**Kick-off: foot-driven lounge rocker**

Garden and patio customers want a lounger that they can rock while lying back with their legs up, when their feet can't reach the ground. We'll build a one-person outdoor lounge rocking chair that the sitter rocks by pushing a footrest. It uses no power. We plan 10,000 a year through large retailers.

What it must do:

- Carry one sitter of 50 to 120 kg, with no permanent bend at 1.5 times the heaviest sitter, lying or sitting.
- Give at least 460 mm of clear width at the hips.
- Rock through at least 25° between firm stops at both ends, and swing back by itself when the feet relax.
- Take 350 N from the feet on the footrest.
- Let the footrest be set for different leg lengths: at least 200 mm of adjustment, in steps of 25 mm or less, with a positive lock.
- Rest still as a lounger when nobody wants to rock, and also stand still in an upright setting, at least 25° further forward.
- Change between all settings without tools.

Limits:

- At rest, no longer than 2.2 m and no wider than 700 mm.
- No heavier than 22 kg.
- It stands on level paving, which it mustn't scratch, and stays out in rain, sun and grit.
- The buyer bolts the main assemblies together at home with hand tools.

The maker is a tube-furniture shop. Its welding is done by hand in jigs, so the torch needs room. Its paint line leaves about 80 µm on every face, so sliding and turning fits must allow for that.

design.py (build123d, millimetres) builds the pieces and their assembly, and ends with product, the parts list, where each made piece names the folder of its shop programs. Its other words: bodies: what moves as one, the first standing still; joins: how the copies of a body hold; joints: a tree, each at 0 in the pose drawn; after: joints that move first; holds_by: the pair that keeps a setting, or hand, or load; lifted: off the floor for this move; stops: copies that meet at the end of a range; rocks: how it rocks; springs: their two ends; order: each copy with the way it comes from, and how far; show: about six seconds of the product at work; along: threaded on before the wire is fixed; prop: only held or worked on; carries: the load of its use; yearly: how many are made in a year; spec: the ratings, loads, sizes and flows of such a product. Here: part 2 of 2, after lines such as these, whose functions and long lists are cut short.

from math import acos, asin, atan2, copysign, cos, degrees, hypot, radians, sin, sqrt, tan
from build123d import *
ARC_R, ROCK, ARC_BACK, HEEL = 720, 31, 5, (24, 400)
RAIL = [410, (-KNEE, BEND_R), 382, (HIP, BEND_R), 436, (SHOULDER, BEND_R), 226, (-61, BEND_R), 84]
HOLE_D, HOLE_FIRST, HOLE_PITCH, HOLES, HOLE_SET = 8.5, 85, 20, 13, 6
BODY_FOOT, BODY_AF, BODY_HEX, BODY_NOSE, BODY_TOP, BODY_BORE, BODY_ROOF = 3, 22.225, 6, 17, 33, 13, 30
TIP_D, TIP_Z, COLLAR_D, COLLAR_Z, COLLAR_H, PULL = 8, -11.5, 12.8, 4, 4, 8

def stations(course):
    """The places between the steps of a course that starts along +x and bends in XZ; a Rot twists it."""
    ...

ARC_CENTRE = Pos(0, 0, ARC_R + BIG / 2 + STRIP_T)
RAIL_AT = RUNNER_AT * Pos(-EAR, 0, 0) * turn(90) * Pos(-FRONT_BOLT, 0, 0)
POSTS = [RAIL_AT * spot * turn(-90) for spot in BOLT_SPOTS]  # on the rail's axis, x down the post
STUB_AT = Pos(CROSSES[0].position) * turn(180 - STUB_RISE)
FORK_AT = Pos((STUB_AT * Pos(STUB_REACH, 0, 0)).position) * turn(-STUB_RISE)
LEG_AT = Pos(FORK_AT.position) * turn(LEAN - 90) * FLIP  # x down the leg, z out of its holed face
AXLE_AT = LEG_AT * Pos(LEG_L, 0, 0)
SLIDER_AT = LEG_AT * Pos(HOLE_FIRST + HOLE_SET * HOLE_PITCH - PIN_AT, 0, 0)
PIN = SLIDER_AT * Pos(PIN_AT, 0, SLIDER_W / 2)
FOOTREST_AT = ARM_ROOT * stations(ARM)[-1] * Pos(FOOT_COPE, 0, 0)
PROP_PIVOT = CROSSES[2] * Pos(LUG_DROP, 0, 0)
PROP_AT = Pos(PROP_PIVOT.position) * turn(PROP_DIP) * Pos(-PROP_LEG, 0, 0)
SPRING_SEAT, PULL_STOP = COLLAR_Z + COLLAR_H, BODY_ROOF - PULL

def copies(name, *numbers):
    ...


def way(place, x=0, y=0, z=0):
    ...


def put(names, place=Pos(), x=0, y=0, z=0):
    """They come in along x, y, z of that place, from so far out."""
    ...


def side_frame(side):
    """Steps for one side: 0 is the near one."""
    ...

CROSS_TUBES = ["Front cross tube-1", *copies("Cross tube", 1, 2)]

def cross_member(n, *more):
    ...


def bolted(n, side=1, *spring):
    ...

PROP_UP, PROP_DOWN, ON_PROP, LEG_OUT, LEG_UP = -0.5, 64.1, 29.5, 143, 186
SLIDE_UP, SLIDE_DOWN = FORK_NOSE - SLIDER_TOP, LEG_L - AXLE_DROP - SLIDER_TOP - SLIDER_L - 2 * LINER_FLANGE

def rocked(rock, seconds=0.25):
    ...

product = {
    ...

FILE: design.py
    "joins": [  # all welds are MIG
        *[[f"{post}-{n}", f"Runner-{n}", "weld"] for post in ("Middle post", "Rear post") for n in (1, 2)],
        *[[f"{insert}-{3 * n + i + 1}", f"{post}-{n + 1}", "weld"] for insert in ("Post plug", "Post bush") for n in (0, 1)
          for i, post in enumerate(("Runner", "Middle post", "Rear post"))],
        *[[f"Loop-{k + 1}", CROSS_TUBES[k % 3], "weld"] for k in range(6)],
        ["Stub-1", "Front cross tube-1", "weld"], ["Pivot fork-1", "Stub-1", "weld"], ["Prop lug-1", "Cross tube-2", "weld"], ["Prop lug-2", "Cross tube-2", "weld"],
        ["Stop gusset-1", "Pivot fork-1", "weld"], ["Stop gusset-1", "Stub-1", "weld"],
        ["Pivot bush-1", "Rocker tube-1", "weld"], ["Wheel fork-1", "Rocker tube-1", "weld"],
        ["Arm-1", "Slider-1", "weld"], ["Arm plug-1", "Arm-1", "weld"], ["Pin boss-1", "Slider-1", "weld"],
        *[[f"Large cap-{k + 1}", host, "press"] for k, host in enumerate(("Rail-1", "Rail-1", "Runner-1", "Rail-2", "Rail-2", "Runner-2"))],
        *[[f"{name}-{n}", host, "press"] for n in (1, 2) for name, host in (("Small cap", "Footrest-1"), ("Grip", "Footrest-1"),
                                                                          ("Bearing outer ring", "Wheel hub-1"), ("Pivot bearing", "Pivot bush-1"))],
        ["Small cap-3", "Prop-1", "press"], ["Bumper-1", "Prop-1", "press"], ["Knob-1", "Knob insert-1", "overmould"],
        ["Slider sleeve-1", "Slider-1", "snap"], ["Slider sleeve-2", "Slider-1", "snap"],
        ["Stop pad-1", "Pivot fork-1", "glue"],
    ],

    "joints": [
        # The floor holds the leg on its stop, or the feet work it. To tuck it or bring it out, the chair's foot end is lifted.
        {"name": "leg", "type": "hinge", "on": "frame", "moves": "leg", "at": list(LEG_AT.position), "axis": [0, 1, 0], "range": [0, LEG_UP], "lifted": True, "holds_by": "hand"},
        {"name": "wheel", "type": "hinge", "on": "leg", "moves": "wheel", "at": list(AXLE_AT.position), "axis": [0, 1, 0]},
        {"name": "footrest", "type": "slide", "on": "leg", "moves": "actuator", "at": list(SLIDER_AT.position), "axis": way(LEG_AT, x=1), "range": [SLIDE_UP, SLIDE_DOWN],
         "after": {"leg": 70, "pin": PULL}, "holds_by": ["Plunger-1", "Rocker tube-1"]},
        {"name": "pin", "type": "slide", "on": "actuator", "moves": "plunger", "at": list(PIN.position), "axis": way(PIN, z=1), "range": [0, PULL]},
        # The prop swings clear of the floor while the chair is rocked forward onto its straights.
        {"name": "prop", "type": "hinge", "on": "frame", "moves": "prop", "at": list(PROP_PIVOT.position), "axis": [0, -1, 0], "range": [PROP_UP, PROP_DOWN],
         "after": {"leg": LEG_OUT, "rock": ROCK}, "holds_by": ["Prop lug-1", "Friction washer-1"]},
    ],
    "stops": [
        {"joint": "leg", "at": 0, "between": ["Rocker tube-1", "Stop pad-1"]},
        {"joint": "leg", "at": LEG_UP, "between": ["Saddle bolt-7", "Bed-1"]},
        {"joint": "footrest", "at": SLIDE_UP, "between": ["Slider sleeve-1", "Pivot fork-1"]},
        {"joint": "footrest", "at": SLIDE_DOWN, "between": ["Slider sleeve-2", "Wheel fork-1"]},
        {"joint": "pin", "at": 0, "between": ["Knob-1", "Pin body-1"]},
        {"joint": "pin", "at": PULL, "between": ["Plunger-1", "Pin body-1"]},
        {"joint": "prop", "at": PROP_UP, "between": ["Prop-1", "Cross tube-1"]},
        {"joint": "prop", "at": PROP_DOWN, "between": ["Prop-1", "Cross tube-2"]},
    ],
    "springs": [{"copy": "Pin spring-1", "from": ["plunger", list((PIN * Pos(0, 0, SPRING_SEAT)).position)], "to": ["actuator", list((PIN * Pos(0, 0, BODY_ROOF)).position)]}],
    "rocks": {"axis": [0, -1, 0], "centre": list(ARC_CENTRE.position), "range": [0, ROCK], "after": {"leg": LEG_OUT}},  # forward from the hooks to the straights, with the leg out
    "order": [
        *side_frame(0),
        cross_member(1, put(["Stub-1"], STUB_AT, x=30), put(["Pivot fork-1"], STUB_AT, x=30), put(["Stop gusset-1"], FORK_AT, x=20, z=-10), put(["Stop pad-1"], LEG_AT, z=10)),
        cross_member(2),
        cross_member(3, put(copies("Prop lug", 1, 2), POSTS[2], x=30)),
        {"group": "far side", "steps": side_frame(1)},
        put(["@far side"], y=100),
        put(["@cross member 1"], POSTS[0], x=-250),
        put(["@cross member 2"], POSTS[1], x=-130),
        put(["@cross member 3"], POSTS[2], x=-130),
        # The post bolts are only started here, and tightened last to stretch the bed
        put(copies("Post washer", 1, 2, 3), y=-20), put(copies("Post bolt", 1, 2, 3), y=-60),
        put(copies("Post washer", 4, 5, 6), y=20), put(copies("Post bolt", 4, 5, 6), y=60),
        {"group": "bed", "steps": [
            put(["Rail-1"]), {"put": ["Bed-1"], "along": "Rail-1"}, {"put": ["Rail-2"], "along": "Bed-1"},
            put(copies("Large cap", 1, 4), RAIL_AT, x=-20), put(copies("Large cap", 2, 5), RAIL_AT * stations(RAIL)[-1], x=20)]},
        put(["@bed"], RAIL_AT, z=60),
        *[put(copies(name, i + 1, i + 4), post, x=-60) for i, post in enumerate(POSTS) for name in ("Saddle washer", "Saddle bolt")],
        {"group": "prop", "steps": [put(["Prop-1"]), put(["Bumper-1"], PROP_AT, x=-30), put(["Small cap-3"], y=20)]},
        # With the prop between its lugs, the saddles slide in along the tube.
        put(["@prop"], z=-60), put(copies("Friction washer", 1, 2), PROP_AT, x=-40), *bolted(3, -1, *copies("Disc spring", 1, 2, 3)),
        {"group": "actuator", "steps": [
            put(["Slider-1"]), put(["Pin boss-1"], PIN, z=20), put(["Arm-1"], PIN, z=20), put(["Arm plug-1"], FOOTREST_AT, x=30),
            put(["Slider sleeve-1"], LEG_AT, x=-30), put(["Slider sleeve-2"], LEG_AT, x=30),
            put(["Footrest-1"], FOOTREST_AT, x=30), put(["Saddle washer-7"], FOOTREST_AT, x=20), put(["Saddle bolt-7"], FOOTREST_AT, x=60),
            put(["Grip-1"], y=110), put(["Grip-2"], y=-110), put(["Small cap-1"], y=20), put(["Small cap-2"], y=-20)]},
        # The knob is moulded over its insert, not pushed on, and its thread takes thread lock
        {"group": "pop pin", "steps": [
            put(["Pin body-1"]), put(["Pin spring-1"], PIN, z=-30), put(["Plunger-1"], PIN, z=-50),
            {"group": "knob", "steps": [put(["Knob insert-1"]), put(["Knob-1"], PIN, z=20)]}, put(["@knob"], PIN, z=30)]},
        {"group": "wheel", "steps": [
            put(["Wheel hub-1", "Tyre-1"]), put(["Bearing inner ring-1", "Bearing outer ring-1"], y=20), put(["Bearing spacer-1"], y=-20),
            put(["Bearing inner ring-2", "Bearing outer ring-2"], y=-20)]},
        {"group": "leg", "steps": [
            put(["Rocker tube-1"]), put(["Pivot bush-1"], y=30), put(["Wheel fork-1"], LEG_AT, x=20),
            # With the wheel in its fork, the spacers slide in between bearings and cheeks.
            put(["@wheel"], LEG_AT, x=60), put(copies("Spacer", 1, 2), LEG_AT, x=50), *bolted(2),
            put(["@actuator"], LEG_AT, x=-320), put(["@pop pin"], PIN, z=40),
            put(["Pivot bearing-1"], y=-20), put(["Pivot bearing-2"], y=20), put(["Pivot sleeve-1"], y=40)]},
        put(["@leg"], FORK_AT, x=-60), *bolted(1),
    ],
    "show": [
        rocked(0, 0.7), *map(rocked, (2, 8, 18, 26, 29, 26, 18, 10, 6, 10, 18, 26, ROCK)),
        {"move": {"pin": PULL}, "seconds": 0.3}, {"move": {"footrest": 3 * HOLE_PITCH}, "seconds": 0.5}, {"move": {"pin": 0}, "seconds": 0.2},
        {"move": {"prop": PROP_DOWN}, "seconds": 1}, rocked(ON_PROP),
    ],
    "carries": [{"on": ["Bed-1"], "newtons": 1335}],
    "spec": {"size": [1940, 615, 750], "grams": 19900, "use": "outdoor",
             "loads": [{"on": "Footrest-1", "newtons": 400, "way": way(LEG_AT, x=1), "at": list(FOOTREST_AT.position)}]},
}
